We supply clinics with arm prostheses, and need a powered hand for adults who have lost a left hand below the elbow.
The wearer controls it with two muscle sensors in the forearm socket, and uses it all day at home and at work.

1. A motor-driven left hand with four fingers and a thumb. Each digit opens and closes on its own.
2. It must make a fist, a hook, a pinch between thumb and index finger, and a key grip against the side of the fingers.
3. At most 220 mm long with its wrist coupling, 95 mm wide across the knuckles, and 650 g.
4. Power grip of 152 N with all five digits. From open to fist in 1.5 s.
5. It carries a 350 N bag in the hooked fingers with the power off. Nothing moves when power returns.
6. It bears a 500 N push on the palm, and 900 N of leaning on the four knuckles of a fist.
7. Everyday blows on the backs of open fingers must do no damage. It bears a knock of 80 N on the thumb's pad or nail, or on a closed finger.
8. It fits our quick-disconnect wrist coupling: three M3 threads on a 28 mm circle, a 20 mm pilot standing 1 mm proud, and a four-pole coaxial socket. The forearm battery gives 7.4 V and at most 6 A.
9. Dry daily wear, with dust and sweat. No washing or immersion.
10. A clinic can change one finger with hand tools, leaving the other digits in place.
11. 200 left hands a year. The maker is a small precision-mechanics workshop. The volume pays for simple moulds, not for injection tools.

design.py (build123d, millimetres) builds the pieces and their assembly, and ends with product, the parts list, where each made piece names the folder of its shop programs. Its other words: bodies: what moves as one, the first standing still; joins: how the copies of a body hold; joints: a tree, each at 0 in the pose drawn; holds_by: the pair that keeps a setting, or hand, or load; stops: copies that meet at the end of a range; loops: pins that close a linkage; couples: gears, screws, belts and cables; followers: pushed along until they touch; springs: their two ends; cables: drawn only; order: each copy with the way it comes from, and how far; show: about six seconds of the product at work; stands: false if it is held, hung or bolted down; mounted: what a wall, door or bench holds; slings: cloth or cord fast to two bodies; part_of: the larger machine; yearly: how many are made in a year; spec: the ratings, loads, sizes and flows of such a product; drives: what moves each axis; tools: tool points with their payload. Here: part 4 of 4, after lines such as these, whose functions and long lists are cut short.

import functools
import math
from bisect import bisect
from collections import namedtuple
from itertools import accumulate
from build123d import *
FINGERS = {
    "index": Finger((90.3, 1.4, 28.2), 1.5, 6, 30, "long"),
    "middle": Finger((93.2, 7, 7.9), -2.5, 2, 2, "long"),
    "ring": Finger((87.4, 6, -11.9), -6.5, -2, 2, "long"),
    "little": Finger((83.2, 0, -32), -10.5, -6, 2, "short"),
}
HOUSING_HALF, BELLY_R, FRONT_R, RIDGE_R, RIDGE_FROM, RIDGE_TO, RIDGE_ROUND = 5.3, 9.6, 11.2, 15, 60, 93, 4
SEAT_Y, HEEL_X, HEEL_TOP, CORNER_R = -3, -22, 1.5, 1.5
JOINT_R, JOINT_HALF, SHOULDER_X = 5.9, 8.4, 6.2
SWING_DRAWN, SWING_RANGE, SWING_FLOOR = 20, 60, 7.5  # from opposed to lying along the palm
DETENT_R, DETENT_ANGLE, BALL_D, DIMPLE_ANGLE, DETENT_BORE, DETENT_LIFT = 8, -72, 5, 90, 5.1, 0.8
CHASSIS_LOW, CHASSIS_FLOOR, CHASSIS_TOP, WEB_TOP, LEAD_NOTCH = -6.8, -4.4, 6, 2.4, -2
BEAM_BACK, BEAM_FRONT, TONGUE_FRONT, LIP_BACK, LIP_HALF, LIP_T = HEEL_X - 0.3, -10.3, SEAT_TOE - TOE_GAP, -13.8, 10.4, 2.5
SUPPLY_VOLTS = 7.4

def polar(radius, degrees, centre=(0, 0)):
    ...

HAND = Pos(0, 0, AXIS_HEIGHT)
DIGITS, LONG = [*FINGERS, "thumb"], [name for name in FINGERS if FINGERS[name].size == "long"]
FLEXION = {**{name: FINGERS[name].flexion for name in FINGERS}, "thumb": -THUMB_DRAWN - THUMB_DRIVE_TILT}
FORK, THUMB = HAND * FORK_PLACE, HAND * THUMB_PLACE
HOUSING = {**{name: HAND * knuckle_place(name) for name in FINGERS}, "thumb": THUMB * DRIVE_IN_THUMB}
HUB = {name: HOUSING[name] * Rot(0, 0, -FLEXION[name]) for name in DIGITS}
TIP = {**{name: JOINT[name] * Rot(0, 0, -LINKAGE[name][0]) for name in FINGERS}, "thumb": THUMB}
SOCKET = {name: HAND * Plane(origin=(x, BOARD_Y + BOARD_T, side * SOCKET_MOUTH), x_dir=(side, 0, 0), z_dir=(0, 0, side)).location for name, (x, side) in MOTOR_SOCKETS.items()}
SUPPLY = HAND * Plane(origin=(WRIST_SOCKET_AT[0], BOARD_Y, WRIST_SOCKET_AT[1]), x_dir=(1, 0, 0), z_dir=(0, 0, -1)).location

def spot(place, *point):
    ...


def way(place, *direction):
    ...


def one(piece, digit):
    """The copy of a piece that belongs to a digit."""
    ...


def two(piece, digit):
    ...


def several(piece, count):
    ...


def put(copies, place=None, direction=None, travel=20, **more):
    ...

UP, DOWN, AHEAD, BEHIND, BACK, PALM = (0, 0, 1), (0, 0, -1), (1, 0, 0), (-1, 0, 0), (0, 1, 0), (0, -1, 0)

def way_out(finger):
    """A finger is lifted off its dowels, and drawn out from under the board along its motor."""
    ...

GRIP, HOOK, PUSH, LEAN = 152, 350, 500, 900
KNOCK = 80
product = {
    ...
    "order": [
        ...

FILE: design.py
        put("Palm cover-1", HAND, PALM, 30), put(several("Palm screw", 3), HAND, PALM, 14),
        put("Thumb boot-1", FORK, BACK, 20),
        put("@thumb", FORK, BACK, 40, aside={"Detent ball-1": [DETENT_LIFT, 0, 0]}), put("Swing pin-1", HAND, BEHIND, 34),
        put("@wrist", HAND, BEHIND, 12), put(several("Wrist screw", 4), HAND, BEHIND, 14),
        put("Board spacer-1", HAND, BACK, 12), put("@board", HAND, BACK, 15), put([*several("Board screw", 2), "Spacer screw-1"], HAND, BACK, 16),
        # a finger goes on, and is changed, by its four screws and its plug, while board, palm cover, boot, thumb and wrist stay as they are
        *(step for name in ("index", "little", "middle", "ring") for step in (put(f"@{name} finger", path=way_out(name)), put([*two("Seat screw", name), *two("Heel screw", name)], HOUSING[name], PALM, 20))),
        *(put(one("Motor plug", name), SOCKET[name], UP, 8) for name in DIGITS), put("Wrist plug-1", SUPPLY, UP, 8),
        put("@back", HAND, BACK, 30), put("Tie screw-1", HAND, PALM, 24), put(several("Back screw", 2), HAND, BEHIND, 14),
    ],
    "show": [
        {"move": {"thumb flexion": -33, "index knuckle": -FLEXION["index"]}, "seconds": 0.7},
        {"move": {f"{name} knuckle": 78 - FLEXION[name] for name in FINGERS}, "seconds": 1.1},
        {"move": {f"{name} knuckle": 5 - FLEXION[name] for name in FINGERS}, "seconds": 1.1},
        {"move": {"thumb flexion": -10}, "seconds": 0.4},
        {"move": {"thumb swing": SWING_RANGE, "wrist rotation": 45}, "seconds": 0.8},
        {"move": {f"{name} knuckle": 60 - FLEXION[name] for name in FINGERS}, "seconds": 0.8},
        {"move": {"thumb flexion": 3}, "seconds": 0.4},
        {"move": {"thumb flexion": -10, **{f"{name} knuckle": 0 for name in FINGERS}}, "seconds": 0.8},
        {"move": {"thumb swing": 0, "wrist rotation": 0, "thumb flexion": 0}, "seconds": 0.8},
    ],
    "stands": False,
    "mounted": ["Coupling cage-1"],
    "part_of": "forearm prosthesis",
    "spec": {
        "grams": 590, "volts": SUPPLY_VOLTS, "size": [200, None, None],
        "loads": [
            {"on": "Chassis-1", "newtons": PUSH, "way": list(BACK), "at": spot(HAND, 60, CHASSIS_LOW, 0)},
            {"on": "Thumb tip-1", "newtons": KNOCK, "way": way(THUMB, *BACK), "at": spot(THUMB, 83, -3.6, 0)},
            *({"on": one("Tip segment", name), "newtons": HOOK / 4, "way": way(TIP[name], *BACK), "at": spot(TIP[name], SHOULDER_X, -9.5, 3)} for name in ("middle", "little")),
            *({"on": one("First segment", name), "newtons": HOOK / 4, "way": way(HUB[name], *BACK), "at": spot(HUB[name], 30, -6.2, 6.2)} for name in ("middle", "little")),
            {"on": one("Knuckle housing", "middle"), "newtons": LEAN / 4, "way": way(HOUSING["middle"], *BEHIND), "at": spot(HOUSING["middle"], *polar(RIDGE_R, RIDGE_FROM), 0)},
            {"on": "Chassis-1", "newtons": PUSH, "way": [-1, 0, 0], "at": spot(HOUSING["middle"], TONGUE_FRONT, SEAT_Y - 1, 0)},
        ],
    },
}
